# Six-axis arm on a wheeled base

**Who needs it and why**
- Our service teams run test benches and machine cells at customers' sites. They need a battery-driven robot that drives itself between stations, finds a part by sight, picks it up and carries it.
- We build and repair our own field equipment. Crews must be able to exchange a failed arm joint on site from a small stock of spares.

**Handling**
- 5 kg at a tool flange to ISO 9409-1-50-4-M6
- Reach at least 950 mm, from the shoulder axis to the last joint's axis
- Grips parts up to 60 mm wide
- Carries 500 N on a deck no higher than 550 mm

**Getting about**
- Passes a 900 mm doorway and turns on the spot in a 1.25 m aisle
- At least 1.1 m/s forwards
- Ramps up to 5°, thresholds up to 8 mm, and floors that put one corner of the base up to 15 mm out of plane
- At most 350 kg ready to run, for our vans' tail lifts
- Dry indoor halls only

**Must fit**
- Our fleet's 48 V, 52 Ah battery: case 340 × 220 × 230 mm, 28 kg, exchangeable on site

**Safety**
- People walk all round it. ISO 3691-4 and ISO 10218-1 apply.

**Volume, cost and making**
- 60 a year for five years
- Material and bought parts: at most €45,000 each
- Tooling for the whole product: at most €25,000
- Made by our machining and sheet-metal shop, whose tumbler takes nothing longer than 400 mm

## Design

## What the brief asks of the structure

At the mass limit, with 5 kg in the gripper and 500 N on the deck, about 405 kg rolls. On a 5° ramp with 2% rolling drag it needs 405 × 9.81 × (0.087 + 0.02) = 425 N. The other governing case is the arm stretched level with the gripper pointing outward.

## Design decisions

**1. Six wheels on three pivots.** Two driven wheels at mid-length turn the base on the spot, and four casters steady it. Six wheels on a rigid frame would unload a drive wheel on an uneven floor. Sprung drive wheels would keep their grip, but the base would rock on its four casters: a 5 mm gap under one, 343 mm from the line through its neighbours, moves the elbow, 1,139 mm up, by 17 mm. So each drive wheel shares a rocker with a rear caster, and the front casters share a cross rocker.
- A front corner 15 mm out of plane tilts the cross rocker 15/438, or 2.0°. It has 2.5°.
- At the foot of a 5° ramp the front casters' wheels, at most 315 ahead, stand 27.6 higher. Over the 435 to the rocker pins that is 3.6°. The rockers have 5°.
- The pin is 110 above the floor and 120 behind the drive wheel, so wheel torque can't lift the caster at a friction coefficient below 120/110.

**2. Arm at the front, battery at the rear.** The shoulder is 214 behind the bumper's face, so 859 of the reach lies beyond it. An arm at the centre would lose 240 of that. The battery, low at the rear, gives 28 × 9.81 × 0.44 = 121 N m against tipping over the front casters.

**3. A body sized by its turning circle.** Over the bumper it is 908 × 776. The corners are R118 there, so the furthest point is 431 + 118 = 549 from the turning centre. Square corners would reach 597 and leave only 28 each side in the aisle. With the arm swung back over the deck, the camera reaches 522.

**4. Two plates and eight posts.** The main plate and top plate are 15 mm steel, thick enough to tap for equipment, battery fixings and the arm's foot. Posts of 50 × 50 × 4 tube join them. A folded box would need inserts at every fixing. The 4 mm aluminium deck spans 190 mm windows in the top plate. With 500 N in the middle of one, a strip as wide as its span sees about 47 MPa, against a typical yield of 193 for 5052-H32.

**5. Two joint sizes, three of each.** A bought arm would take a large share of the cost aim and bring its own spares. A third joint size for the elbow would save weight but add a pattern and a mould. The elbow does have a 100:1 gear, against 120:1 at base and shoulder, so there are three kinds of spare joint. Strain wave gears have almost no backlash. A planetary gear with 5 arcmin of play would let the tool move 1.6 mm at 1,073.

With estimated link masses, the shoulder holds (13 × 0.25 + 5.3 × 0.75 + 4.2 × 0.95 + 3.5 × 1.12 + 5 × 1.27) × 9.81 = 211 N m. Turning the wrist to the angle with the longest lever adds about 3 at shoulder and elbow.

| Axis | Needs, N m | Rated / peak, N m | Speed |
|---|---|---|---|
| Drive wheel | 425/2 × 0.075 = 16 | 23 / 60 | 1.3 m/s |
| J1 base | 211 × sin 5° = 18, plus acceleration | 243 / 353 | 150°/s |
| J2 shoulder | 211 | 243 / 353 | 150°/s |
| J3 elbow | about 92 | 203 / 333 | 180°/s |
| J4 to J6 | at most about 26 | 33 / 54 | 180°/s |

The large motor gives 2.9 × 120 × 0.7 = 243 N m. Its brake holds 3 × 120 = 360 N m, which is the load for the structure. On the crossed roller bearing's 100 mm pitch circle that is 2 × 360/0.1 = 7.2 kN, against 42 kN static.

**6. A gear mesh that can be seen.** The flexspline enters the circular spline while it is still round, in view through an 84 mm bore in the housing's web. The wave generator, under 79 across, follows from the cap's side with the rotor. A bearing plate closes the bore behind it.

**7. Seams that close one way.** Each joint's output flange is a spigot held by radial screws under a rubber band. One screw is out of step, which fixes the angle. In bending, the worst of twelve M4 carries 2 × 360/(12 × 0.064) = 0.94 kN, or 121 MPa in its core. The link tubes are bonded and cross-pinned. At the elbow's spigot the peak torque puts 333,000/(π × 42² × 30) = 2 MPa on the glue.

**8. Leads inside the joints.** Plus, minus, bus and camera leads run through hollow shafts, with a loop of slack at each joint. Outside hoses would snag at ±360°. A steel tube on each joint's slow output keeps the leads off the rotor, which turns at 3,000 rpm.

**9. Tool end.** The gripper is bought. It opens 70 and presses with 140 N. Two rubber pads at a friction of 0.5 hold 140 N against the part's 49 N. The depth camera and ring light hang on a collar between flange and gripper.

**10. Guarding people.** Four safety scanners look out 57 above the floor, under the body, each in a steel guard. A contact bumper alone would have to absorb a stop from full speed. Here it guards only the last 100 of docking, at 0.05 m/s: the switch trips within 2, the stop takes 2.5, and the foam gives 5. Stop buttons, radio stop, bumper and doors feed a two-channel controller.

**11. Battery bay.** The battery slides out rearward on a tray until a stop screw catches it. A strap keeps it from tipping.

## Making 60 a year

- **Frame, rockers and covers:** laser-cut steel with sawn posts and an aluminium deck, welded, folded or rolled, with no press tools. Caster pads and cross rocker are S355, for threshold shocks.
- **Joint housings and elbow:** sand-cast A356, machined. Die-casting dies would break the tooling limit, and milling from solid would turn most of the block to chips.
- **Caps:** PC-ABS, moulded. There are 900 of each size over five years, from two simple moulds.
- **Hubs, shafts, flanges and casings:** turned, with seats that must run true cut in one set-up where possible.
- **Large pieces:** main plate, top plate, deck and its rim, cover, doors, rear panel, bumper rails and the 506 long cross rocker don't fit the tumbler. Their edges are broken by hand on the flat blank.
- **Bought:** gears, motors, bearings, brakes, encoders, casters, gear motors, scanners, controllers, gripper and camera.

## Putting it together

1. Weld the frame. Fit tray, strap, electrical units and scanners.
2. Lower the cover, then add top plate, deck and bumpers.
3. Pin on the cross rocker and both rockers. Hang the doors.
4. Slide in the battery and close the rear panel.
5. Bolt on the foot, which clamps the deck.
6. Build the joints on the bench, join the arm from the base joint to the tool flange, plugging the leads, and set it on the foot.
7. Fit the caps, then camera and gripper.

**Service:** to exchange a joint, take off its cap, unplug the leads, roll back the bands and undo the radial screws. Each cap has a brake release under a flush boot.

## Check against the brief

- **5 kg payload:** met on rated torque, with about 13% in hand at the shoulder in the worst pose; stability missed until the tipping sum below is worked out, and then to be tested.
- **Flange:** met, four M6 on a 50 pitch circle with a 63 spigot.
- **Reach:** met, 1,073 against 950.
- **Grip:** met, 70 against 60.
- **Driving itself, finding parts by sight:** navigation scanner and depth camera are in the model; the function isn't shown and must be tested with its software.
- **Deck:** height met, 495 against 550; strength for 500 N met by the working above. Stability under that load stays open with the tipping sum, and the buyer must be asked whether the load's centre may be tied to the mark on the deck.
- **Doorway and aisle:** met, 776 wide against 900 and a 1,098 circle against 1,250, with the arm swung back over the deck.
- **Speed:** met, 1.3 m/s forwards against 1.1. Reverse is held to 0.3 m/s.
- **Ramp:** travel and torque met, grip to be tested. The drive wheels carry only about a third of the weight, so they need a friction of 3 × 0.107 = 0.32.
- **Thresholds:** clearance met, the lowest hard point is 28 above the floor against 8; shock to be tested. Climbing isn't shown: from a standing start, a square 8 step asks the drive wheels for a friction of about tan 26.7° = 0.50 to climb it themselves. To push up both front casters, which carry about 46% of the weight, they need at least about 0.46 × 0.50/0.33 = 0.70. Their grip there must be worked out and measured; if it falls short, they need a grippier tyre or a run-up.
- **Uneven floor:** met, 19 between the front casters against 15.
- **Mass:** met, about 290 kg against 350.
- **Battery:** fit met, with 4 clear on each side and 6 under the strap. Exchange on site is to be tested, since the rear panel with its wired controls must come off first.
- **Dry halls:** suits the open fan slots in the rear panel.
- **Joint exchange:** provided for, with three kinds of spare; the new joint's zero must be calibrated. A crew's exchange on site, calibration included, is to be tested. The bonded links are replaced whole.
- **Safety standards:** missed as long as the tipping sum is open. For the rest, the stop functions' performance levels and the stopping distances behind the scanner fields must be worked out, then tested.
- **Volume:** suited by the processes above; shop capacity to be tested.
- **Cost and tooling:** not costed; the parts list, cap moulds and casting patterns must be priced before release. Shared joints, sand castings and laser-cut plate serve them.
- **Tumbler:** met. The pieces that are too long for it, the 856 long top plate and the bumper rails among them, have their edges broken by hand.

Trade-offs, with tipping still open:
- With the arm stretched and loaded, the lightest pivot is estimated at 270 N, or 140 N while braking. This must be tested. So the safety controller lets the base drive only while the arm controller's safety module reports the arm folded over the deck. On a front corner of the deck, 0.36 m outside the line through two pivots, 500 N would take about 500 × 0.36/0.45 = 400 N off the third, 0.45 m inside it, and lift it. So a yellow film on the deck, 180 × 220, marks where the load's centre must stand. It ends 20 inside the lines between the three pivots. For the base at rest, tipping must still be worked out on a 5° ramp, with the arm stopping hard and the load at its worst place there; if a pivot lifts, the stretched arm must be slowed and, if that isn't enough, ballast set between the pivots, within the 60 kg left under the mass limit.
- Without the drive lock, starting a spot turn with the arm stretched ahead takes an estimated 82 of 105 N m of grip.
- The arm joints have no hard stops; software limits their travel. For ISO 10218-1 these limits must be safety-rated, so the arm controller's safety module watches them and cuts the drives.

The model below has no ballast, and its stretched arm isn't slowed. The tipping sum holds up its release.

design.py (build123d, millimetres) builds the pieces and their assembly, and ends with product, the parts list, where each made piece names the folder of its shop programs. Its other words: bodies: what moves as one, the first standing still; joins: how the copies of a body hold; joints: a tree, each at 0 in the pose drawn; stops: copies that meet at the end of a range; couples: gears, screws, belts and cables; rolls: how it runs on the floor; cables: drawn only; order: each copy with the way it comes from, and how far; show: about six seconds of the product at work; along: threaded on before the wire is fixed; carries: the load of its use; yearly: how many are made in a year; spec: the ratings, loads, sizes and flows of such a product; drives: what moves each axis; tools: tool points with their payload. Part 1 of 5:

FILE: design.py
"""Mobile manipulator: a six-axis collaborative arm with wrist camera and gripper on a six-wheeled chassis.

The front of the chassis looks toward -x. Each arm joint has a frame of its own: z along its axis toward
the cap, x along its side branch, the origin where the two axes cross.
"""

import math
from functools import cache

from build123d import *


# ---------------------------------------------------------------- shop standards
PITCH = {3: 0.5, 4: 0.7, 5: 0.8, 6: 1, 8: 1.25, 10: 1.5, 12: 1, 22: 1, 25: 1.5}  # coarse to M10, fine above
CLEARANCE = {3: 3.4, 4: 4.5, 5: 5.5, 6: 6.6, 8: 9, 10: 11}  # ISO 273, medium
CAP_HEAD = {3: 5.5, 4: 7, 5: 8.5, 6: 10, 8: 13, 10: 16}  # ISO 4762
COUNTERBORE = {3: 6.5, 4: 8, 5: 10, 6: 11, 8: 15, 10: 18}
HEX_KEY = {3: 2.5, 4: 3, 5: 4, 6: 5, 8: 6, 10: 8}
SUNK_HEAD = 2.24  # ISO 10642: head over thread diameter
SUNK_BELOW = 0.2  # a countersunk head lies this far under the face
EDGE = 0.5  # lead-in chamfer
BREAK = 0.3  # edge break where a hand meets a cut edge
SLIP = 0.04  # play of a pilot, off the shaft
SPIGOT_PLAY = 0.1  # between one joint or link and the next
GLUE = 0.08  # play of a bonded seat
TIGHT = 0.02  # interference of a press fit
SNUG = 0.2  # interference of a rubber part in its hole
CLAMP_GAP = 0.2  # left under a clamping piece, so that its screws bear on one seat alone
SHIM = 0.3  # picked from 0.1 to 0.5 to leave the rotor 0.05 of end play; drawn without that play
# Every screw that goes into metal is fitted with medium thread locker; those that pass the joints' caps take a kind made for plastics instead.

# ---------------------------------------------------------------- body
BODY_L, BODY_W, BODY_R = 872, 740, 100
COVER_T, SEAM = 1.5, 1
SKIRT_Z, BUMPER_Z, SEAM_Z, DECK_Z, DECK_T, DECK_EDGE = 63, 93, 451, 495, 4, 3
LOAD_MARK, LOAD_MARK_X = (180, 220, 0.3), 10  # the load's centre stands over this film, which ends 20 inside the lines between the three pivots
RAIL_T, RIBBON_T, RUBBER_T = 6, 2, 10  # the foam rubber bears on the rail only through the ribbon switch
CRUSH = 5  # what the foam gives: at the docking speed of 0.05 m/s the switch trips within 2 and the stop takes 2.5; nothing hard stands within it
BUMPER_T = RAIL_T + RIBBON_T + RUBBER_T
DOOR_FOOT, DOOR_HEAD, DOOR_KNEE_Z, DOOR_TOP_Z = 536, 384, 207, 340
HOOK_X, HOOK_W, HOOK_T, HOOK_Z, DOOR_SWING = 200, 30, 3, (83, 123), 35  # two hooks hold each door's foot behind the sill
WINDOW_W, WINDOW_H, WINDOW_R, WINDOW_T, WINDOW_Z, WINDOW_EDGE = 360, 204, 18, 12, 299, 3
WINDOW_SCREWS, WINDOW_HOLE = [(y, z) for y in (-160, 160) for z in (250, 380)], 4  # the holes let the acrylic grow
SIGHT_W, SIGHT_H, SIGHT_Z = 280, 24, 290  # the navigation scanner looks out through this slot behind the dark panel
SLEEVE_BORE, SLEEVE_D, SLEEVE_L, SLEEVE_WAY, LEAD_Y = 3.4, 5, 12, 8, 172  # rubber sleeves round thin leads
HATCH_W, HATCH_SCREW, HATCH_SCREW_Z = 430, 9, (260, 410, 458)  # rear panel; the top pair of screws also holds the deck's rim
PANEL_HOLE, PANEL_M = 22.3, 22  # IEC 60947-5-1 panel hole
WELL_W, WELL_H, WELL_DEPTH, WELL_Z = 376, 70, 26, 438  # the controls lie sunk in a well, behind the bumper's crush
STOP_AT = [(-152, WELL_Z), (152, WELL_Z)]
ISOLATOR_AT, LAMP_AT, RESET_AT, RELEASE_AT, CHARGE_AT = ((y, WELL_Z) for y in (-96, -44, 0, 46, 96))
ANTENNA_AT, SPEAKER_AT = [(-150, 370), (150, 370), (150, 310)], (0, 374)
FAN_AT, FAN, FAN_T, FAN_HOLES, VENT_W, VENT_PITCH = [(-75, 358), (75, 358)], 80, 25, 71.5, 5, 9

# ---------------------------------------------------------------- frame
PLATE_Z, PLATE_T, PLATE_GAP, TOP_INSET = 213, 15, 2, 8
FLOOR_Z = PLATE_Z + PLATE_T  # the equipment stands here
TOP_Z = DECK_Z - DECK_T - PLATE_T
POST, POST_WALL, POST_R, POST_CAP, POST_CAP_T = 50, 4, 6, 42, 10
MAGNET_D, MAGNET_T, MAGNET_Z = 20, 6, 320
INNER_X, INNER_Y = BODY_L / 2 - COVER_T, BODY_W / 2 - COVER_T
DOOR_POST_X = 150
FRONT_POSTS = [(-INNER_X + POST / 2 + 8, s * HATCH_W / 2) for s in (-1, 1)]
SIDE_POSTS = [(x, s * (INNER_Y - MAGNET_T - POST / 2)) for s in (-1, 1) for x in (-DOOR_POST_X, DOOR_POST_X)]
REAR_POSTS = [(INNER_X - POST / 2, s * HATCH_W / 2) for s in (-1, 1)]
POSTS = FRONT_POSTS + SIDE_POSTS + REAR_POSTS
HANGER_W, HANGER_T, HANGER_SCREWS, END_HANGER_Y = 50, 10, 24, 242
HEAD_SINK = 5.2  # the M5 heads in hangers and scanner brackets lie sunk, out of the casters' way
SIDE_HANGER_X = [s * x for x in (45, (DOOR_FOOT + SEAM) / 2) for s in (-1, 1)]  # the outer ones hold the ends of a side rail and an end rail
RAIL_SCREW_Z = (SKIRT_Z + BUMPER_Z) / 2
TOP_WINDOWS = [(x, s * 160, 190, 290) for x in (45, 275) for s in (-1, 1)] + [(-290, s * 298, 150, 64) for s in (-1, 1)]
PLATE_WINDOWS = [(-140, s * 85, 110, 120) for s in (-1, 1)]  # the arm controller closes them
CABLE_HOLE, MOTOR_CABLE_AT, MOTOR_CABLE_D, MOTOR_CABLE_Y, ARM_CABLES_D = 50, (-10, 0), 7, 10, 11
LEAD_HOLE, LEAD_D = 24, 3
LEAD_WAYS = [(-408, LEAD_Y), (408, -LEAD_Y), (0, -342), (0, 342)]
AIR_INLETS = [(x, s * y) for x in (-400, -355) for y in (80, 125) for s in (-1, 1)]
# with the rear panel and the bar off, the battery is drawn out over the bumper until its lug meets the stop screw; the strap keeps it from tipping
BATTERY_L, BATTERY_W, BATTERY_H, BATTERY_X = 340, 220, 230, 205
BATTERY_SKID, BATTERY_LUG, POLE_BLOCK, POLE_BLOCK_X = 4, 4, (30, 120, 14), 145  # the pole block can't pass the strap, so the battery goes in one way only
TRAY_T, TRAY_Z, TRAY_FLANGE, TRAY_PLAY, TRAY_ENDS, TRAY_SCREWS = 3, 168, 38, 4, (37, 431), (65, 205)  # the rear casters swivel under the tray
STRAP_X, STRAP_W, STRAP_GAP, STOP_SCREW_M, STOP_SCREW_L = 305, 40, 6, 6, 8
FOAM_L, FOAM_FREE, FOAM_Y = 40, 6, 70  # the bar holds the battery against two pads on the edge of its bay
TRAY_HALF = BATTERY_W / 2 + TRAY_PLAY + TRAY_T
TRAY_SCREW_Y = TRAY_HALF + TRAY_FLANGE - 14
BAR_L, BAR_W, BAR_T = 2 * (TRAY_HALF + TRAY_FLANGE), 30, 8
BAY_X, BAR_X = BATTERY_X - BATTERY_L / 2 - TRAY_PLAY, BATTERY_X + BATTERY_L / 2 + BAR_W / 2
BATTERY_TOP = TRAY_Z + TRAY_T + BATTERY_H
STRAP_Z = BATTERY_TOP + STRAP_GAP
EAR, EAR_T = 14, 3  # fixing ears of the bought units
# bought units on the main plate: length between the ears, width, height, fins, and places (x, y, turn)
UNITS = {
    "Arm controller": (320, 200, 130, 14, [(-170, 0, 90)]),
    "Computer": (200, 120, 70, 10, [(-255, -245, 0)]),
    "Navigation controller": (170, 115, 40, 0, [(-255, 245, 0)]),
    "Navigation scanner": (60, 60, 86, 0, [(-402, 0, 90)]),
    "Safety controller": (110, 90, 100, 0, [(-5, 250, 90)]),
    "Wheel driver": (110, 60, 100, 5, [(-10, -110, 90), (-10, 110, 90)]),
    "Converter 24 V": (150, 98, 40, 8, [(150, 225, 0)]),
    "Converter 12 V": (130, 98, 40, 8, [(20, -255, 0)]),
    "Contactor": (56, 50, 66, 0, [(170, -200, 0), (170, -270, 0)]),
    "Fuse holder": (80, 36, 36, 0, [(300, -200, 0)]),
    "Branch fuse block": (90, 50, 36, 0, [(300, -270, 0)]),
    "Radio stop receiver": (100, 70, 40, 0, [(315, 275, 0)]),
    "Door switch": (36, 26, 30, 0, [(60, -352, 0), (60, 352, 0)]),
}
# Four safety scanners hang upside down under the body and look out below the bumper: ahead, behind, and along either flank.
# Each stands in a steel guard, against a bracket that lies in its blind sector.
SCANNER_D, SCANNER_H, SCANNER_HEAD_D, SCANNER_TIP, SCAN_Z = 80, 82, 64, 22, 57
SCANNER_TOP = SCAN_Z - SCANNER_TIP + SCANNER_H
SCANNER_SCREW_Z, SCANNER_SCREWS, LEVEL_SCREWS, LEVEL_GAP, SET_SCREW_L = SCANNER_TOP - 23, 22, 32, 1.5, 16  # two screws pull and two push: together they level the scan
SCANNER_POST_W, SCANNER_POST_T, SCANNER_BACK = 36, 15, SCANNER_D / 2 + LEVEL_GAP
GUARD_D, GUARD_PLAY, GUARD_T, GUARD_Z = 84, 2, 8, SCAN_Z - SCANNER_TIP - 2
FLANK_SCANNER = (-122, 310)  # in line with the wheels, to see past them; the edge of its guard shows under the bumper
REAR_SCANNER_X, SCANNER_PLUG, SCANNER_CABLE_D = 385, -15, 6

# ---------------------------------------------------------------- running gear
WHEEL_D, WHEEL_W, WHEEL_HUB, WHEEL_EDGE, WHEEL_Y = 150, 36, 82, 5, 303
AXLE_Z, AXLE_D, KEY_W, KEY_L, HUB_RECESS = WHEEL_D / 2, 20, 6, 18, 10
CASTER_TRAIL, TWIN, CASTER_Z = 40, 53, 182  # twin-wheel casters
CASTER_X, CASTER_Y = 275, 219
CASTER_PLATE, CASTER_PLATE_T, CASTER_HOLES, PAD_T = (130, 56), 6, (104, 36), 12
# The body stands on three pivots, so no twist of the floor unloads a wheel: two rockers, each with a drive wheel and a rear caster, and a
# cross rocker with both front casters. The rockers' pivots lie lower than they lie behind the drive wheels, so no wheel torque lifts a caster.
PIVOT_X, PIVOT_Z, ROCKER_Y, ROCKER_T, ROCK = 120, 110, 272, 20, 5  # the foot of a 6 degree ramp takes 4.4 degrees
CROSS_W, CROSS_END, CROSS_HUB, CROSS_HUB_L, TWIST = 60, (134, 66), 40, 64, 2.5  # it takes 19 of twist between the front casters
CROSS_Z = CASTER_Z - CROSS_HUB / 2
PIN_D, BUSH_D, BUSH_FLANGE, BUSH_LIP, BUSH_L, LUG_T, LUG_R = 20, 23, 30, 1.5, 9, 15, 23
LUG_GAP, CROSS_GAP = (hub / 2 + BUSH_LIP + 0.5 for hub in (ROCKER_T, CROSS_HUB_L))
LUG_TAB, TAB_PLAY = (24, 12), 0.2
LUG_Y = [s * ROCKER_Y + k * (LUG_GAP + LUG_T / 2) for s in (-1, 1) for k in (-1, 1)]
CROSS_LUG_X, FRONT_SCANNER_X = CROSS_GAP + LUG_T / 2 - CASTER_X, -CASTER_X - CROSS_GAP - SCANNER_POST_T - SCANNER_BACK  # the front scanner's bracket is the other lug
# how far from its pivot a plate's top edge meets the main plate at the end of the swing
PAD_REACH, CROSS_REACH = ((PLATE_Z - z - (CASTER_Z + t - z) * math.cos(math.radians(swing))) / math.sin(math.radians(swing)) for z, t, swing in ((PIVOT_Z, PAD_T, ROCK), (CROSS_Z, ROCKER_T, TWIST)))
PAD_SIDES = (CASTER_Y - CROSS_END[1] / 2, ROCKER_Y + ROCKER_T / 2 + 6)
PAD_END, NOSE_X, HORN_X = PIVOT_X + 34, PIVOT_X + 68, -40  # the pad's tip and the horn stop the rocker
HORN_Z = PIVOT_Z + (PLATE_Z - PIVOT_Z - (PIVOT_X - HORN_X) * math.sin(math.radians(ROCK))) / math.cos(math.radians(ROCK))
GEARBOX_D, GEARBOX_L, GEARBOX_PILOT, GEARBOX_PCD, SERVO, SERVO_L = 80, 92, 55, 70, 60, 140
WHEEL_SEAT = WHEEL_Y - WHEEL_W / 2 - (ROCKER_Y - ROCKER_T / 2)  # from the gearbox's face to the wheel

# ---------------------------------------------------------------- arm
BASE_X, SHOULDER_H, UPPER_ARM, FOREARM, FOREARM_Y = -240, 152, 492, 452, 20
FOOT_D, FOOT_T, FOOT_NECK, FOOT_PCD, FOOT_PIN = 206, 26, 143, 176, 8
GLAND_Z, GLAND_D, GLAND_M, GLAND_SEAT, GLAND_END = 36, 36, 25, 68, 112
UPPER_TUBE_D, FORE_TUBE_D, TUBE_WALL, COLLAR_H, COLLAR_TIP, TUBE_LAP = 102, 88, 3, 35, 112, 30
UPPER_SEAT_D, FORE_SEAT_D, COLLAR_FLOOR = 101, 84, 2  # the tubes' turned glue seats
LINK_PIN, COLLAR_PIN_Z, COLLAR_PIN_L, END_PIN_L = 4, 7, 16, 8  # cross pins clock each bonded end and back its glue
ELBOW_RUN, ROOT_BAND = 88, 6
GASKET_T, GASKET_FREE, BOARD_T, BOARD_HOLE = 1.35, 2, 1.6, 17
READ_HEAD, AIR_GAP, TRACKS = (5, 5, 0.9), 0.45, (15, 16.5, 22)  # the heads read from 0.3 to 0.6 away; the encoder rings' radii under the board
RING_SHIM = 0.5  # picked from 0.1 to 0.9 for each encoder ring, by a depth gauge on the board's standoffs, to give that gap within 0.05
TAIL_PLAY = 0.06  # ground off the cable tube's tail: pressing closes the bush's bore by up to 0.035, which leaves 0.045 or more to run in
OUTPUT_HEADS, MOTOR_HEAD = [(-12, 0), (12, 0)], (0, 19)  # the mean of two opposed heads cancels a shift of ring or board
RING_HUB, RING_LIP, LINER_L, LINER_LIP = BOARD_HOLE - 1, 0.8, 3, 0.8
LINK_SOCKET, MOTOR_SOCKET, LINK_SOCKET_X = (10, 20, 11), (24, 7, 8), (-20, 17)
PLUG_D, PLUG_PITCH, PLUG_Z = 4.5, 5, 8  # each lead has a plug of its own, slim enough for the cable tubes
POWER_PIN, PHASE_PINS = 2.4, (-8.5, -2, 4.5)  # the motor socket's power contacts
RELEASE_SWITCH, RELEASE_STEM, BOOT_D, BOOT_LIP, BOOT_SKIN = (6, 6, 4), 3.5, 7, 1, 1  # each joint's brake release lies under a flush boot in its cap
STANDOFF_ANGLES, CASING_SCREW_ANGLES = (60, 180, 300), (120, 240)
CAP_DRAFT = math.tan(math.radians(1))


class JointSize:
    """The sizes of an arm joint; pick chooses between those of J1 to J3 and those of J4 to J6."""

    def __init__(j, name, pick):
        j.name = name
        # outside
        j.d, j.branch_d, j.wall = pick(140, 90), pick(138, 88), pick(6, 4)
        j.end, j.branch, j.top = pick(-84, -54), pick(84, 64), pick(95, 70)
        j.rim, j.slant = pick(49, 35), pick(19, 15)  # the slanted joint with the cap
        j.arch, j.arch_r, j.arch_step = pick(-44, -31), pick(87, 62), 0.5  # the raised skirt
        j.bead, j.bead_h, j.cap_wall, j.cap_edge = 2.5, pick(7, 5), pick(2.5, 2), pick(6, 3.5)
        j.nib, j.notch = pick(4, 3), pick(3, 2.4)  # the bead's point toward the branch; how far each screw's well runs out into the cap's edge
        j.band, j.band_d, j.band_bore = pick(12, 11), pick(139, 89), pick(134, 85)  # the band is stretched onto its lip
        # spigot and socket under each band
        j.lip_d, j.socket, j.throat, j.pocket = pick(135, 86), pick(128, 79), pick(120, 71), pick(52, 38)
        j.seam_m, j.seam_n, j.seam_l = pick(4, 3), pick(12, 8), pick(12, 10)
        # output bearing, its clamp ring and seal
        j.cross_bore, j.cross_d, j.cross_w = pick(80, 40), pick(120, 65), pick(16, 10)
        j.clamp_d, j.clamp_t, j.clamp_pcd, j.clamp_n = pick(135.6, 82), pick(6, 5), pick(127, 73), pick(12, 6)
        j.neck, j.seal_d, j.seal_t = pick(90, 48), pick(102, 56), 4
        j.hub_lip, j.flange_pilot = pick(4, 3), pick(3, 2)
        j.flange_m, j.flange_n, j.flange_pcd, j.flange_l = pick(6, 4), pick(8, 6), pick(64, 30), pick(25, 20)
        j.dowel_d, j.dowel_l, j.dowel_pcd = pick(6, 4), pick(20, 12), pick(64, 31)  # two dowels carry the torque from hub to flange
        # strain wave cup set, size 32 or 17, with a large-bore wave generator
        j.spline_d, j.spline_w, j.teeth_d, j.cup_l = pick(110, 60), pick(14, 6.5), pick(81.3, 43.2), pick(24, 21.5)
        j.spline_m, j.spline_n, j.spline_pcd, j.spline_l = pick(5, 3), pick(12, 8), pick(100, 54), pick(25, 14)
        j.boss_d, j.boss_bore, j.boss_t, j.boss_seat = pick(52, 27.2), pick(26, 11), pick(7, 4), 1.7
        j.boss_rim, j.flex_room = pick(1.5, 1), pick(1.5, 1)  # a narrow rim centres the boss; beyond it the hub leaves the cup's diaphragm room to flex
        j.boss_m, j.boss_n, j.boss_pcd, j.boss_l = pick(8, 5), pick(8, 6), pick(40, 19), pick(20, 12)
        j.v_ring_bore, j.v_ring_d, j.v_ring_h = pick(13.5, 9.7), pick(22, 15), pick(5.5, 4.5)  # keeps the grease out of the rotor shaft
        # frameless motor, 85 x 26 or 50 x 14, on bearings 6805 or 6803
        j.stator_d, j.stack, j.winding, j.stator_rim = pick(85, 50), pick(26, 14), pick(5.5, 4), pick(2.2, 1.6)
        j.gap_d, j.rotor_bore = pick(63, 35), pick(51, 26)
        j.journal, j.ball_d, j.ball_w, j.ball_inner, j.ball_stop = pick(25, 17), pick(37, 26), pick(7, 5), pick(28.8, 19.9), pick(33, 23)
        j.flat = j.journal / 2 - 0.7  # the wave generator and the brake are driven by flats
        j.clip_t, j.clip_groove, j.clip_w, j.clip_lug = pick(1.2, 1), pick(23.9, 16.2), pick(3, 2.3), pick(4.4, 3.8)  # DIN 471: it takes the wave generator's thrust
        j.clip_gap, j.clip_ear, j.clip_hole = pick(4.2, 3.3), pick(4, 3.4), pick(2, 1.7)
        j.shaft_bore, j.tube_d, j.tube_bore = pick(18, 12), pick(14, 10), pick(12, 8)
        j.bush_d, j.bush_l = pick(20, 13), pick(10, 8)  # the cable tube's tail runs in a bush in the rotor shaft
        j.web_t, j.casing_d, j.casing_flange, j.casing_t, j.lead_hole = pick(14, 9), pick(93, 56), pick(125, 80), 4, pick(6, 4)
        # the bearing plate closes a bore in the web that lets the wave generator through; the motor casing holds its lip down, clear of the spline screws' tips
        j.plate_d, j.plate_lip, j.plate_lip_t, j.cord, j.cord_groove = pick(84, 45), pick(92, 53), pick(2.5, 0.9), pick(2, 1.5), pick(2.65, 2)
        # brake, board and cap fixings
        j.brake_d, j.brake_h, j.brake_pcd, j.brake_l = pick(76, 52), pick(16, 10.5), pick(66, 43), pick(20, 12)
        j.post_m, j.post_r, j.post_af, j.post_l, j.cap_post_l = pick(4, 3), pick(58, 36), pick(7, 5.5), pick(75, 45), 10
        j.board_d, j.cable_r, j.lead_r, j.cap_seat_t = pick(127, 81), pick(55, 35), pick(55, 33.5), 3.4
        j.well, j.phases_d, j.core_d = pick(4.5, 3.5), pick(3.8, 2.8), pick(3, 2.2)
        j.lane, j.coax_x, j.slack_r = pick(3.4, 2.6), pick(4, 2.7), pick(34, 22)
        j.release = pick((-45, -10), (-29, -8))
        # heights along the axis, from the output to the cap
        j.face = j.end - j.band
        j.cross = j.end + j.clamp_t
        j.boss = j.cross + j.cross_w + j.hub_lip
        j.sole = j.boss + 2
        j.hub_low, j.hub_face, j.hub_top = j.cross + j.flange_pilot, j.sole - j.flex_room, j.boss + j.boss_seat
        j.spline = j.boss + j.cup_l
        j.cam = j.spline + 0.5
        j.clip_slot = j.cam - j.clip_t - 0.1
        j.shaft_low = j.clip_slot - 2
        j.web = j.spline + j.spline_w
        j.floor = j.web + j.web_t
        j.shelf = j.floor + 3
        j.front_ball = j.floor - 1 - j.ball_w
        j.o_ring = (j.web + 1 + j.floor - j.plate_lip_t) / 2
        j.stator = j.floor + pick(2, 1) + j.winding
        j.rear_ball = j.stator + j.stack + j.winding + pick(2, 1)
        j.brake = j.rear_ball + j.ball_w + pick(2, 1.5)
        j.board = j.floor + j.casing_t + j.post_l
        j.track = j.board - READ_HEAD[2] - AIR_GAP
        j.disc_top = j.brake + pick(10, 6)
        j.shaft_top = j.board - pick(7, 6)
        j.tube_low, j.tail, j.tube_top = j.cross + j.flange_pilot + 1.5, j.shaft_top - j.bush_l - 3, j.board - RING_SHIM
        j.liner = j.board + RING_LIP + LINER_L
        j.cap_seat = j.board + BOARD_T + j.cap_post_l
        j.offset = j.branch - j.face  # from one axis to the next, branch on output


ARM = JointSize("Arm", lambda large, small: large)
WRIST = JointSize("Wrist", lambda large, small: small)
SHOULDER_Z = DECK_Z + SHOULDER_H
ELBOW_Z = SHOULDER_Z + UPPER_ARM
FOOT_H = SHOULDER_H + ARM.face
ELBOW_RISE = ARM.branch - FOREARM_Y
UPPER_TUBE_L = UPPER_ARM - 2 * (ARM.branch + COLLAR_FLOOR)
FORE_TUBE_L = FOREARM - ELBOW_RUN - ROOT_BAND - WRIST.branch - WRIST.band

# ---------------------------------------------------------------- tool, in the frame of J6
TOOL_BODY_END, TOOL_STEP_D, TOOL_STEP_END, TOOL_FLOOR, PORT_Z, PORT_D = -109, 73, -116, -106, -88, 17
# ISO 9409-1-50-4-M6
ISO_PCD, ISO_SPIGOT, ISO_SPIGOT_L, ISO_RECESS, ISO_RECESS_L, ISO_PIN = 50, 63, 6.5, 31.5, 6.2, 6
TOOL_FACE = TOOL_STEP_END - ISO_SPIGOT_L
TOOL_BORE, LIGHT_LEAD_X = 12, -23.5  # for the leads of camera, light and gripper
TOOL_CONVERTER, TOOL_CONVERTER_X = (25.4, 25.4, 10), 19.5
CLAMP_SEAT = ISO_SPIGOT + 0.06
CLAMP_TOP = TOOL_STEP_END - CLAMP_GAP  # the camera collar bears on the tool face alone and stays clear of the step
CLAMP_D, CLAMP_NECK, CLAMP_END, CLAMP_ARM_W, CLAMP_ARM_END, LEAD_GROOVE = 76, 70, -131, 26, -127, 4
ADAPTER_D, ADAPTER_END, ADAPTER_EAR_END, ADAPTER_EAR_W, ADAPTER_BORE = 89, -143, -160, 52, 78
EAR_SCREW_Z, EAR_SCREW_ANGLES = -152, (20, 160, 200, 340)
CAMERA_X, CAMERA_D, CAMERA_TOP, CAMERA_END, CAMERA_BAND_D, CAMERA_BAND = -118, 68, -77, -190, 78, (-142, -131)
CAMERA_FLAT, CAMERA_BORE, CAMERA_MOUTH, CAMERA_WEB, LID_T, LID_L, LID_SCREW_Z = 32, 52, 58, (-155, -143), 3, 20, -90
BRACKET_T, BRACKET_TOP, BRACKET_SCREW_Z, BRACKET_ARM_SCREWS = 6, -101, (-109, -149), 16
BRACKET_X = CAMERA_X + CAMERA_FLAT
ARM_SCREW_Z, LEAD_Z, GROOVE_FLOOR = (TOOL_STEP_END + CLAMP_ARM_END) / 2, CLAMP_ARM_END + 1.5, CLAMP_ARM_END + 3.2
GRIP_D, GRIP_FLAT, GRIP_HEAD_D, GRIP_HEAD_W = 88, 76, 116, 100
GRIP_WAIST, GRIP_FLARE, GRIP_HEAD, GRIP_GUIDE, GRIP_END, GRIP_GLAND_Z = -176, -239, -257, -269, -290, -187
JAW_X, JAW_L, JAW_HEAD, JAW_NECK, JAW_Z, JAW_END, STROKE = 17, 56, 18, 10, (-284, -276), -291, 35
FINGER_W, FINGER_T, FINGER_Y, FINGER_BASE_T, FINGER_TIP, FINGER_SCREWS = 21, 8, -38, 7, -340, (-41, -29)
FINGER_PAD_L, FINGER_PAD_T = 36, -FINGER_Y - STROKE  # rubber pads, which meet at the end of the stroke
GRIP_PLUG_D, GRIP_PLUG_H = 10, 8  # the gripper's plug stands in the adapter's bore
PINION_R = JAW_X - JAW_HEAD / 2

UP = (Align.CENTER, Align.CENTER, Align.MIN)
DOWN = (Align.CENTER, Align.CENTER, Align.MAX)


# ================================================================ sketches and holes
def half_section(points, edge=EDGE):
    """The half section through (radius, height) points, for revolving; square outside corners are chamfered."""
    corners = [Vector(r, 0, z) for r, z in points]
    sense = sum(a.cross(b).Y for a, b in zip(corners, corners[1:] + corners[:1]))
    outline = []
    for before, at, after in zip(corners[-1:] + corners, corners, corners[1:] + corners[:1]):
        a, b = at - before, after - at
        if edge and at.X > 0 and a.normalized().cross(b.normalized()).Y * math.copysign(1, sense) > 0.95:
            size = min(edge, 0.4 * a.length, 0.4 * b.length)
            outline += [at - a.normalized() * size, at + b.normalized() * size]
        else:
            outline.append(at)
    return Face(Wire.make_polygon(outline))


def ring_section(bore, d, z0, z1, edge=EDGE):
    return half_section([(bore / 2, z0), (d / 2, z0), (d / 2, z1), (bore / 2, z1)], edge)


def sink(points):
    """Cuts a hole of this section at each current location, down its z axis; it starts just above the face."""
    add(Solid.revolve(half_section([(0, EDGE), *points], 0), 360, Axis.Z), mode=Mode.SUBTRACT)


def drill_point(d, depth):
    return [(d / 2, -depth), (0, -depth - 0.3 * d)]


def drilled(d, depth):
    sink([(d / 2, EDGE), *drill_point(d, depth)])


def tapped(m, depth, blind=True):
    core = m - PITCH[m]
    sink([(m / 2, EDGE), (m / 2, -depth), *([(core / 2, -depth), *drill_point(core, depth + 3 * PITCH[m])] if blind else [(0, -depth)])])


def counterbored(m, depth, head):
    sink([(COUNTERBORE[m] / 2, EDGE), (COUNTERBORE[m] / 2, -head), (CLEARANCE[m] / 2, -head), (CLEARANCE[m] / 2, -depth), (0, -depth)])


def countersunk(m, depth):
    mouth, r = SUNK_HEAD * m / 2 + SUNK_BELOW, CLEARANCE[m] / 2
    sink([(mouth + EDGE, EDGE), (r, r - mouth), (r, -depth), (0, -depth)])


def facing(at, normal):
    return Plane(at, z_dir=normal).location


def circle_of(n, pcd, z, normal=1, start=0):
    """n places on a bolt circle, looking up (1) or down (-1)."""
    return [Rot(0, 0, start + 360 * k / n) * facing((pcd / 2, 0, z), (0, 0, normal)) for k in range(n)]


def at_angles(angles, r, z):
    return [Rot(0, 0, a) * Pos(r, 0, z) for a in angles]


def radially(angles, r, z):
    return [Rot(0, 0, a) * facing((r, 0, z), (1, 0, 0)) for a in angles]


def seam_holes(j, d):
    """The places of the radial screws on diameter d, in a socket's frame: its shoulder on z = 0, its mouth up. The first is out of step, so a seam closes one way only."""
    return radially([(k + 0.5 if k else 0.25) * 360 / j.seam_n for k in range(j.seam_n)], d / 2, (j.band - EDGE) / 2)


def lip_section(j):
    return half_section([(0, -1), (j.lip_d / 2, -1), (j.lip_d / 2, j.band - EDGE), (0, j.band - EDGE)], 0)


def socket_section(j):
    mouth = j.band - EDGE
    return half_section([(0, 0), (j.socket / 2, 0), (j.socket / 2, mouth - EDGE), (j.socket / 2 + EDGE, mouth), (0, mouth)], 0)


def lip_points(j, z, way=1):
    """The lip round a socket whose shoulder lies at z, from outside to inside."""
    mouth = z + way * (j.band - EDGE)
    return [(j.lip_d / 2, z), (j.lip_d / 2, mouth), (j.socket / 2, mouth), (j.socket / 2, z)]


# ================================================================ standard parts
def hex_socket(key, top, depth):
    with BuildSketch(Plane.XY.offset(top)) as socket:
        RegularPolygon(key / 2, 6, major_radius=False)
    extrude(socket.sketch, amount=-depth, mode=Mode.SUBTRACT)


def shank(m, length):
    return [(0, -length), (0.38 * m, -length), (m / 2, 0.12 * m - length)]


@cache
def make_cap_screw(m, length):
    r = CAP_HEAD[m] / 2
    with BuildPart() as screw:
        revolve(half_section([*shank(m, length), (m / 2, 0), (r, 0), (r, 0.9 * m), (r - 0.1 * m, m), (0, m)], 0), Axis.Z)
        hex_socket(HEX_KEY[m], m, 0.55 * m)
    return screw.part


@cache
def make_sunk_screw(m, length):
    r = SUNK_HEAD * m / 2
    with BuildPart() as screw:
        revolve(half_section([*shank(m, length), (m / 2, m / 2 - r), (r, 0), (0, 0)], 0), Axis.Z)
        hex_socket(round(1.25 * m) / 2, 0, 0.4 * m)
    return screw.part


@cache
def make_button_screw(m, length):
    r = 0.95 * m
    with BuildPart() as screw:
        revolve(half_section([*shank(m, length), (m / 2, 0), (r, 0), (r, 0.1 * m), (0.75 * r, 0.38 * m), (0.42 * r, 0.55 * m), (0, 0.55 * m)], 0), Axis.Z)
        hex_socket(round(1.25 * m) / 2, 0.55 * m, 0.35 * m)
    return screw.part


@cache
def make_set_screw(m, length):
    with BuildPart() as screw:
        revolve(half_section([*shank(m, length), (m / 2, 0), (0, 0)], 0), Axis.Z)
        hex_socket(m / 2, 0, 0.6 * m)
    return screw.part


@cache
def make_o_ring(d, cord):
    with BuildPart() as ring:
        Torus((d - cord) / 2, cord / 2)
    return ring.part


@cache
def make_nut(m, flats, height):
    with BuildPart() as nut:
        with BuildSketch():
            RegularPolygon(flats / 2, 6, major_radius=False)
            Circle(m / 2, mode=Mode.SUBTRACT)
        extrude(amount=height)
    return nut.part


@cache
def make_ring(bore, d, height, edge=0.3):
    """A washer, seal, dowel or plain ring, standing on z = 0."""
    with BuildPart() as ring:
        revolve(ring_section(bore, d, 0, height, edge), Axis.Z)
    return ring.part


STUD_L = 10


@cache
def make_standoff(j, length, stud):
    with BuildPart() as post:
        with BuildSketch():
            RegularPolygon(j.post_af / 2, 6, major_radius=False, rotation=30)
        extrude(amount=length)
        Cylinder(j.post_m / 2, stud, align=DOWN)
        with Locations((0, 0, length)):
            tapped(j.post_m, 8, blind=False)
    return post.part


# ================================================================ arm joint: made pieces
def rim_plane(j, lift=0):
    lean = math.radians(j.slant)
    return Plane((0, 0, j.rim), x_dir=(math.cos(lean), 0, math.sin(lean)), z_dir=(-math.sin(lean), 0, math.cos(lean))).offset(lift)


def branch_socket(j):
    return Plane((j.branch, 0, 0), x_dir=(0, 0, 1), z_dir=(1, 0, 0)).location


@cache
def housing_skin(j):
    with BuildPart() as skin:
        with Locations((0, 0, j.end)):
            Cylinder(j.d / 2 + j.arch_step, -j.end, align=UP)
        with BuildSketch(Plane.XZ):
            with Locations((0, j.arch - j.arch_r)):
                Circle(j.arch_r)
        extrude(amount=j.d, both=True, mode=Mode.INTERSECT)
        with Locations((0, 0, j.end)):
            Cylinder(j.d / 2, j.top - j.end, align=UP, rotation=(0, 0, 180))
        split(bisect_by=rim_plane(j), keep=Keep.BOTTOM)
        with BuildSketch(Plane.YZ):
            Circle(j.branch_d / 2)
        extrude(amount=j.branch)
    return skin.part


@cache
def housing_room(j, stock=0):
    """The motor's room above the web, with that much stock on its wall, and the branch that opens into it."""
    with BuildPart() as room:
        with BuildSketch(Plane.YZ.offset(j.pocket)):
            Circle(j.throat / 2)
        extrude(amount=j.branch + j.band - j.pocket)
        with Locations((0, 0, j.shelf)):
            Cylinder(j.d / 2, j.d, align=DOWN, rotation=(0, 0, 180), mode=Mode.SUBTRACT)
        with BuildSketch(Plane.YZ):
            Circle(j.throat / 2)
            split(bisect_by=Plane.XZ.offset(-j.shelf), keep=Keep.BOTTOM)
        extrude(amount=j.pocket)
        with Locations((0, 0, j.shelf)):
            Cylinder(j.d / 2 - j.wall - stock, j.top - j.shelf, align=UP, rotation=(0, 0, 180))
    return room.part


def housing_bore(j):
    """The turned seats, from the output end: clamp ring, crossed rollers, circular spline, bearing plate, motor casing."""
    shoulder, way_in, seat, ledge = j.cross + j.cross_w, j.spline_d / 2 + EDGE, j.web - 5, j.floor - j.plate_lip_t
    return [
        (j.clamp_d / 2 + EDGE, j.end), (j.clamp_d / 2, j.end + EDGE), (j.clamp_d / 2, j.cross),
        (j.cross_d / 2 + EDGE, j.cross), (j.cross_d / 2, j.cross + EDGE), (j.cross_d / 2, shoulder),
        (way_in, shoulder), (way_in, seat - 1), (j.spline_d / 2, seat), (j.spline_d / 2, j.web),
        (j.plate_d / 2, j.web), (j.plate_d / 2, ledge - EDGE), (j.plate_d / 2 + EDGE, ledge), (j.plate_lip / 2, ledge), (j.plate_lip / 2, j.floor),
        (j.casing_flange / 2, j.floor), (j.casing_flange / 2, j.shelf - EDGE), (j.casing_flange / 2 + EDGE, j.shelf),
    ]


def spline_screws(j, z):
    return circle_of(j.spline_n, j.spline_pcd, z, -1, 180 / j.spline_n)


def clamp_screws(j, z):
    return circle_of(j.clamp_n, j.clamp_pcd, z, -1)


def boss_screws(j, z):
    return circle_of(j.boss_n, j.boss_pcd, z, 1, 180 / j.boss_n)


def flange_screws(j, z):
    return circle_of(j.flange_n, j.flange_pcd, z, -1)


def flange_dowels(j, z, normal=1):
    return circle_of(2, j.dowel_pcd, z, normal, 180 / j.flange_n)


def brake_screws(j, z):
    return circle_of(3, j.brake_pcd, z, 1, 90)


@cache
def make_housing(j):
    with BuildPart() as housing:
        add(housing_skin(j))
        revolve(branch_socket(j) * lip_section(j), Axis.X)
        add(housing_room(j), mode=Mode.SUBTRACT)
        revolve(branch_socket(j) * socket_section(j), Axis.X, mode=Mode.SUBTRACT)
        revolve(half_section([(0, j.end), *housing_bore(j), (0, j.shelf)], 0), Axis.Z, mode=Mode.SUBTRACT)
        with Locations(clamp_screws(j, j.cross)):
            tapped(3, 8)
        with Locations(spline_screws(j, j.web)):
            tapped(j.spline_m, j.web_t, blind=False)
        with Locations(at_angles(STANDOFF_ANGLES + CASING_SCREW_ANGLES, j.post_r, j.floor)):
            tapped(j.post_m, 7.5)
        with Locations([branch_socket(j) * at for at in seam_holes(j, j.lip_d)]):
            countersunk(j.seam_m, 5)
    return housing.part


def o_ring_groove(j):
    """Its floor's diameter, and the heights of its flanks; the cord is squeezed by a fifth."""
    return j.plate_d - 1.6 * j.cord, j.o_ring - j.cord_groove / 2, j.o_ring + j.cord_groove / 2


@cache
def make_bearing_plate(j):
    """It carries the rotor's front bearing, and goes in with the rotor and the wave generator."""
    pilot, lip, low, ledge = (j.plate_d - SLIP / 2) / 2, j.plate_lip / 2 - 0.1, j.web + 1, j.floor - j.plate_lip_t
    floor, *flanks = o_ring_groove(j)
    with BuildPart() as plate:
        revolve(half_section([
            (j.ball_stop / 2, low), (pilot, low), (pilot, ledge), (lip, ledge), (lip, j.floor), (j.ball_d / 2, j.floor), (j.ball_d / 2, j.front_ball), (j.ball_stop / 2, j.front_ball)], 0.3), Axis.Z)
        revolve(ring_section(floor, j.plate_lip, *flanks, 0), Axis.Z, mode=Mode.SUBTRACT)
    return plate.part


def cap_section(j, r, top, edge=0):
    """Of radius r at the middle of the rim, with the mould's draft."""
    return half_section([(0, 0), (r + CAP_DRAFT * j.rim, 0), (r - CAP_DRAFT * (top - j.rim), top), (0, top)], edge)


def well_plan(j, r, z, run):
    """Round each cap screw, and run out that far toward the cap's edge."""
    with BuildSketch(Plane.XY.offset(z)) as wells:
        with Locations(at_angles(STANDOFF_ANGLES, j.post_r + run / 2, 0)):
            SlotCenterToCenter(run, 2 * r)
    return wells.sketch


@cache
def cap_skin(j):
    brim = (j.d / 2 + j.bead) / math.cos(math.radians(j.slant))
    with BuildPart() as bead:
        revolve(cap_section(j, j.d / 2 + j.bead, j.top), Axis.Z)
        split(bisect_by=rim_plane(j, GASKET_T + j.bead_h), keep=Keep.BOTTOM)
        fillet(bead.faces().sort_by(Axis.Z)[-1].edges(), j.bead - 1)
        with BuildSketch(rim_plane(j)):
            Polygon((brim - 3, -j.nib - 3), (brim + j.nib, 0), (brim - 3, j.nib + 3), align=None)
        extrude(amount=GASKET_T + j.cap_wall)
    with BuildPart() as skin:
        revolve(cap_section(j, j.d / 2, j.top), Axis.Z)
        fillet(skin.edges().filter_by(GeomType.CIRCLE).sort_by(Axis.Z)[-1], j.cap_edge)
        add(bead.part)
        split(bisect_by=rim_plane(j, GASKET_T), keep=Keep.TOP)
        extrude(well_plan(j, j.well, j.cap_seat + j.cap_seat_t, j.notch), amount=j.top - j.cap_seat, taper=-1, mode=Mode.SUBTRACT)
        with Locations(at_angles(STANDOFF_ANGLES, j.post_r, j.cap_seat)):
            Cylinder(CLEARANCE[j.post_m] / 2, j.cap_seat_t, align=UP, mode=Mode.SUBTRACT)
        with Locations((*j.release, j.top)):
            Cylinder(BOOT_D / 2, j.cap_wall, align=DOWN, mode=Mode.SUBTRACT)
    return skin.part


@cache
def cap_hollow(j):
    with BuildPart() as hollow:
        revolve(cap_section(j, j.d / 2 - j.cap_wall, j.top - j.cap_wall), Axis.Z)
        fillet(hollow.edges().filter_by(GeomType.CIRCLE).sort_by(Axis.Z)[-1], j.cap_edge - j.cap_wall)
        extrude(well_plan(j, j.well + 1.6, j.cap_seat, j.d / 2 - j.post_r), amount=j.top - j.cap_seat, taper=-1, mode=Mode.SUBTRACT)
    return hollow.part


@cache
def make_cap(j):
    with BuildPart() as cap:
        add(cap_skin(j))
        add(cap_hollow(j), mode=Mode.SUBTRACT)
    return cap.part


@cache
def make_gasket(j):
    stretch = 1 / math.cos(math.radians(j.slant))
    with BuildPart() as gasket:
        with BuildSketch():
            Ellipse(j.d / 2 * stretch, j.d / 2)
            Ellipse((j.d / 2 - j.wall + 0.5) * stretch, j.d / 2 - j.wall + 0.5, mode=Mode.SUBTRACT)
        extrude(amount=GASKET_FREE)
    return gasket.part


@cache
def make_band(j, width):
    with BuildPart() as band:
        revolve(ring_section(j.band_bore, j.band_d, 0, width - EDGE, 0), Axis.Z)
    return band.part


@cache
def make_clamp_ring(j):
    seal, land, rim, relief = j.seal_d / 2, j.cross_d / 2 - EDGE, j.clamp_d / 2 - 0.1, j.cross - CLAMP_GAP
    with BuildPart() as ring:
        revolve(half_section([(seal, j.end), (rim, j.end), (rim, relief), (land + EDGE, relief), (land, j.cross), (seal, j.cross)], 0.3), Axis.Z)
        with Locations(clamp_screws(j, j.end)):
            countersunk(3, j.clamp_t)
    return ring.part


def hub_section(j):
    low, shoulder, top = j.hub_low, j.cross + j.cross_w, j.hub_top
    way, tube, seat, boss = j.tube_bore / 2, (j.tube_d - TIGHT) / 2, (j.cross_bore - TIGHT) / 2, (j.boss_d + SLIP / 2) / 2
    return half_section([
        (way, low), (seat, low), (seat, shoulder), (j.neck / 2, shoulder), (j.neck / 2, j.hub_face), (boss + j.boss_rim, j.hub_face), (boss + j.boss_rim, top),
        (boss, top), (boss, j.boss), (tube, j.boss), (tube, j.tube_low), (way, j.tube_low)], 0.3)


@cache
def make_hub(j):
    low, top = j.hub_low, j.hub_top
    mouth = j.flange_m / 2 + SUNK_BELOW + top - j.hub_face
    with BuildPart() as hub:
        revolve(hub_section(j), Axis.Z)
        with Locations(flange_dowels(j, top)):
            drilled(j.dowel_d - TIGHT, top - low)
        with Locations(boss_screws(j, j.boss)):
            tapped(j.boss_m, j.boss - low, blind=False)
        with Locations(flange_screws(j, low)):
            tapped(j.flange_m, top - low, blind=False)
        with Locations(flange_dowels(j, top) + [at * below(0) for at in flange_screws(j, top)]):  # the holes' chamfers run out through the rim
            sink([(mouth + EDGE, EDGE), (0, -mouth)])
    return hub.part


@cache
def make_output_flange(j):
    bore, spigot, pilot = j.tube_bore / 2, (j.socket - SPIGOT_PLAY) / 2, (j.cross_bore - SLIP) / 2
    back, top = j.end - EDGE, j.cross + j.flange_pilot - CLAMP_GAP
    with BuildPart() as flange:
        revolve(half_section([(bore, j.face), (spigot, j.face), (spigot, back), (j.neck / 2, back), (j.neck / 2, j.cross), (pilot, j.cross), (pilot, top), (bore, top)]), Axis.Z)
        with Locations(flange_screws(j, j.face)):
            counterbored(j.flange_m, top - j.face, j.flange_m + 1)
        with Locations(flange_dowels(j, j.face, -1)):
            drilled(j.dowel_d + TIGHT / 2, top - j.face)
        with Locations([Pos(0, 0, j.face) * at for at in seam_holes(j, j.socket)]):
            tapped(j.seam_m, j.seam_l - 2)
    return flange.part


@cache
def make_cable_tube(j):
    bore, r, tail = j.tube_bore / 2, j.tube_d / 2, (j.tube_d - TAIL_PLAY) / 2
    with BuildPart() as tube:
        revolve(half_section([(bore, j.tube_low), (r, j.tube_low), (r, j.tail - 1), (tail, j.tail), (tail, j.tube_top), (bore, j.tube_top)], 0.3), Axis.Z)
    return tube.part


def shaft_flats(j):
    """Where each flat begins, and the end of the shaft that it runs out at."""
    return (j.front_ball - 1, j.shaft_low), (j.brake + 1, j.shaft_top)


def driving_flat(j, low, high):
    """The flat in a bore that sits on the rotor shaft."""
    with BuildSketch(Plane.XY.offset(low)) as segment:
        Circle(j.journal / 2 + 0.5)
        split(bisect_by=Plane.YZ.offset(j.flat + TIGHT))
    extrude(segment.sketch, amount=high - low)


@cache
def make_rotor_shaft(j):
    bore, journal, stop, seat = j.shaft_bore / 2, (j.journal + TIGHT / 2) / 2, j.ball_inner / 2 - 0.1, (j.rotor_bore - GLUE / 2) / 2
    low, front, collar, stack_top = j.shaft_low, j.front_ball + j.ball_w, j.stator - 2, j.stator + j.stack
    with BuildPart() as shaft:
        revolve(half_section([
            (bore, low), (journal, low), (journal, front), (stop, front), (stop, collar), (seat + 2, collar), (seat + 2, j.stator), (seat, j.stator),
            (seat, stack_top), (stop, stack_top), (stop, j.rear_ball), (journal, j.rear_ball), (journal, j.shaft_top),
            (j.bush_d / 2, j.shaft_top), (j.bush_d / 2, j.shaft_top - j.bush_l), (bore, j.shaft_top - j.bush_l)], 0.3), Axis.Z)
        revolve(ring_section(j.clip_groove, j.ball_inner, j.clip_slot, j.cam, 0), Axis.Z, mode=Mode.SUBTRACT)
        for z, end in shaft_flats(j):
            with Locations((j.flat, 0, z)):
                Box(5, j.journal, j.journal * 2, align=(Align.MIN, Align.CENTER, Align.MIN if end > z else Align.MAX), mode=Mode.SUBTRACT)
    return shaft.part


def lead_z(j):
    return (j.stator + j.stack + j.rear_ball) / 2

@cache
def make_motor_casing(j):
    flange, seat, room = (j.casing_flange - SLIP) / 2, (j.stator_d + GLUE) / 2, j.stator_d / 2 - j.stator_rim + 0.7
    back, stack_top, stop = j.floor + j.casing_t, j.stator + j.stack, j.rear_ball + j.ball_w + SHIM
    with BuildPart() as casing:
        revolve(half_section([
            (seat, j.floor), (flange, j.floor), (flange, back), (j.casing_d / 2, back), (j.casing_d / 2, j.brake), (j.ball_stop / 2, j.brake), (j.ball_stop / 2, stop),
            (j.ball_d / 2, stop), (j.ball_d / 2, j.rear_ball), (room, j.rear_ball), (room, stack_top), (seat, stack_top)], 0.4), Axis.Z)
        with Locations(at_angles(STANDOFF_ANGLES + CASING_SCREW_ANGLES, j.post_r, back)):
            drilled(CLEARANCE[j.post_m], j.casing_t)
        with Locations(brake_screws(j, j.brake)):
            tapped(3, j.brake - j.rear_ball, blind=False)
        with Locations(radially([270], j.casing_d / 2, lead_z(j))):
            drilled(j.lead_hole, j.casing_d / 2 - room + 1)
    return casing.part


BOARD_NOTCH = 16  # the cables pass the board's edge here


def board_outline(j):
    with BuildSketch() as outline:
        Circle(j.board_d / 2)
        Circle(BOARD_HOLE / 2, mode=Mode.SUBTRACT)
        with Locations((j.cable_r - 6, 0)):
            RectangleRounded(j.d, BOARD_NOTCH, 2, align=(Align.MIN, Align.CENTER), mode=Mode.SUBTRACT)
        with Locations(at_angles(STANDOFF_ANGLES, j.post_r, 0)):
            Circle(j.post_m / 2 + 0.1, mode=Mode.SUBTRACT)
    return outline.sketch


@cache
def make_drive_board(j):
    with BuildPart() as board:
        extrude(board_outline(j), amount=BOARD_T)
        with Locations([(x, -j.lead_r) for x in PHASE_PINS]):
            Hole(POWER_PIN / 2)
    return board.part


# ================================================================ arm joint: bought pieces
@cache
def make_circular_spline(j):
    with BuildPart() as ring:
        revolve(ring_section(j.teeth_d + 0.1, j.spline_d - TIGHT, j.spline, j.web), Axis.Z)  # the fine teeth are drawn smooth
        with Locations(spline_screws(j, j.spline)):
            drilled(CLEARANCE[j.spline_m], j.spline_w)
    return ring.part


@cache
def make_flexspline(j):
    r, t, sole = j.teeth_d / 2 - 0.05, 0.8, j.sole
    with BuildPart() as cup:
        revolve(half_section([
            (j.boss_bore / 2, j.boss), (j.boss_d / 2, j.boss), (j.boss_d / 2, sole), (r - 2.5, sole), (r - 0.4, sole + 2), (r - 0.4, j.spline - 1), (r, j.spline), (r, j.web),
            (r - 0.4 - t, j.web), (r - 0.4 - t, sole + 2.4), (r - 2.9, sole + t), (j.boss_d / 2, sole + t), (j.boss_d / 2, j.boss + j.boss_t), (j.boss_bore / 2, j.boss + j.boss_t)], 0.3), Axis.Z)
        with Locations(boss_screws(j, j.boss + j.boss_t)):
            drilled(CLEARANCE[j.boss_m], j.boss_t)
    return cup.part


@cache
def make_wave_generator(j):
    bore, r, hub = (j.journal - TIGHT / 2) / 2, j.teeth_d / 2 - 1.3, j.ball_inner / 2 - 0.1
    low, top, race, ball = j.cam, j.web - 0.3, 0.4 * j.teeth_d, 0.07 * j.teeth_d
    with BuildPart() as cam:
        revolve(half_section([(bore, low), (r, low), (r, top), (hub, top), (hub, j.front_ball), (bore, j.front_ball)], 0.3), Axis.Z)
        revolve(ring_section(2 * race - ball, 2 * race + ball, top - ball, top, 0), Axis.Z, mode=Mode.SUBTRACT)
        with Locations((0, 0, top - ball)), PolarLocations(race, 15):  # the thin bearing's balls
            Cylinder(0.45 * ball, 0.8 * ball, align=UP)
        driving_flat(j, low + 1, j.front_ball - 2)
    return cam.part


@cache
def make_circlip(j):
    """Sprung into its groove; it thins toward the lugs."""
    r, across = j.clip_groove / 2, j.clip_gap / 2 + j.clip_ear / 2
    with BuildPart() as clip:
        with BuildSketch() as flat:
            with Locations((0, 0.2 * j.clip_w)):
                Circle(r + 0.8 * j.clip_w)
            with Locations((-across, -0.6 * r), (across, -0.6 * r)):
                Rectangle(j.clip_ear, r + j.clip_lug, align=(Align.CENTER, Align.MAX))
            Circle(r + j.clip_lug, mode=Mode.INTERSECT)
            Circle(r, mode=Mode.SUBTRACT)
            Rectangle(j.clip_gap, r + 2 * j.clip_lug, align=(Align.CENTER, Align.MAX), mode=Mode.SUBTRACT)
            fillet(flat.vertices(), 0.15 * j.clip_w)
            with Locations([(s * across, -math.sqrt((r + j.clip_lug - j.clip_hole) ** 2 - across**2)) for s in (-1, 1)]):
                Circle(j.clip_hole / 2, mode=Mode.SUBTRACT)
        extrude(amount=j.clip_t)
    return clip.part


@cache
def make_v_ring(j):
    """It grips the cable tube, and its lip is pressed against the end of the rotor."""
    bore, lip, top = j.v_ring_bore / 2, j.v_ring_d / 2, j.shaft_low + SNUG
    low, waist, back = top - j.v_ring_h, top - 0.4 * j.v_ring_h, (bore + lip) / 2 + 0.5
    with BuildPart() as ring:
        revolve(half_section([(bore, low), (back, low), (back, waist), (bore + 1.2, waist), (lip, top - 0.6), (lip, top), (lip - 0.6, top), (bore, waist + 0.3)], 0), Axis.Z)
    return ring.part


@cache
def make_lip_seal(j):
    """Its lip is drawn into the flange's neck; its spring is left out."""
    lip, rim, t = j.neck / 2 - SNUG, (j.seal_d + SNUG) / 2, j.seal_t
    with BuildPart() as seal:
        revolve(half_section([(lip + 0.8, 0), (rim, 0), (rim, t), (lip + 0.8, t), (lip, t - 1)], 0.3), Axis.Z)
    return seal.part


def roller_track(j, play):
    mid, z, half = (j.cross_bore + j.cross_d) / 4, j.cross + j.cross_w / 2, 0.3 * j.cross_w
    return [(mid + play, j.cross), (mid + play, z - half), (mid + half + play, z), (mid + play, z + half), (mid + play, j.cross + j.cross_w)]


def ball_track(j, play):
    mid, half = j.ball_inner / 2 + play, 0.2 * j.ball_w
    return [(mid, 0), (mid, j.ball_w / 2 - half), (mid + half, j.ball_w / 2), (mid, j.ball_w / 2 + half), (mid, j.ball_w)]


@cache
def make_ball_race(j, inner):
    """A ring of the rotor's ball bearing; the balls are a ridge on the inner one."""
    seat, play = (j.journal / 2, 0) if inner else (j.ball_d / 2, 0.05)
    with BuildPart() as ring:
        revolve(half_section([(seat, 0), *ball_track(j, play), (seat, j.ball_w)], 0.3), Axis.Z)
    return ring.part


@cache
def make_cross_inner(j):
    with BuildPart() as ring:
        revolve(half_section([(j.cross_bore / 2, j.cross), *roller_track(j, 0), (j.cross_bore / 2, j.cross + j.cross_w)]), Axis.Z)
    return ring.part


@cache
def make_cross_outer(j):
    with BuildPart() as ring:
        revolve(half_section([(j.cross_d / 2, j.cross), *roller_track(j, 0.06), (j.cross_d / 2, j.cross + j.cross_w)]), Axis.Z)
    return ring.part


def coil_slots(j):
    return PolarLocations((j.gap_d + j.stator_d - 2 * j.stator_rim) / 4, 12)


def coil_r(j):
    return 0.36 * ((j.stator_d - j.gap_d) / 2 - j.stator_rim)


@cache
def make_stator(j):
    with BuildPart() as stack:
        revolve(ring_section(j.gap_d, j.stator_d, j.stator, j.stator + j.stack, 0.3), Axis.Z)
        with Locations((0, 0, j.stator)), coil_slots(j):
            Box(2 * coil_r(j), 2 * coil_r(j), j.stack, align=UP, mode=Mode.SUBTRACT)
    return stack.part


@cache
def make_windings(j):
    with BuildPart() as coils:
        with Locations((0, 0, j.stator)), coil_slots(j):
            Box(2 * coil_r(j), 2 * coil_r(j), j.stack, align=UP)
        for z in (j.stator - j.winding, j.stator + j.stack):
            revolve(ring_section(j.gap_d + 0.6, j.stator_d - 2 * j.stator_rim, z, z + j.winding, 0.5), Axis.Z)
    return coils.part


@cache
def make_rotor(j):
    r = j.gap_d / 2 - 0.6
    with BuildPart() as rotor:
        revolve(ring_section(j.rotor_bore, 2 * r, j.stator, j.stator + j.stack, 0.3), Axis.Z)
        with Locations((0, 0, j.stator)), PolarLocations(r, 10):  # gaps between the magnets
            Box(3, 1, j.stack, align=UP, mode=Mode.SUBTRACT)
    return rotor.part


BRAKE_HEAD = 3.3


def brake_disc(j, play):
    hub, rim, mid = j.journal / 2 + 2.5 + play, j.brake_pcd / 2 - 5 + play, j.brake + 0.35 * j.brake_h
    return [(hub, mid - 1 - play), (rim, mid - 1 - play), (rim, mid + 1 + play), (hub, mid + 1 + play)]


@cache
def make_brake_body(j):
    top, disc = j.brake + j.brake_h, brake_disc(j, 0.15)
    with BuildPart() as body:
        revolve(half_section([(j.brake_d / 2, j.brake), (disc[0][0], j.brake), *disc, (disc[0][0], top), (j.brake_d / 2, top)], 0.3), Axis.Z)
        with Locations(brake_screws(j, top)):
            counterbored(3, j.brake_h, BRAKE_HEAD)
    return body.part


@cache
def make_brake_disc(j):
    """It floats on the rotor shaft's flat, between the brake's plates."""
    bore, low, disc = (j.journal + SLIP) / 2, j.brake + 0.5, brake_disc(j, 0)
    with BuildPart() as rotor:
        revolve(half_section([(bore, low), (disc[0][0], low), *disc, (disc[0][0], j.disc_top), (bore, j.disc_top)], 0.3), Axis.Z)
        driving_flat(j, j.brake + 2, j.disc_top - 0.5)
    return rotor.part
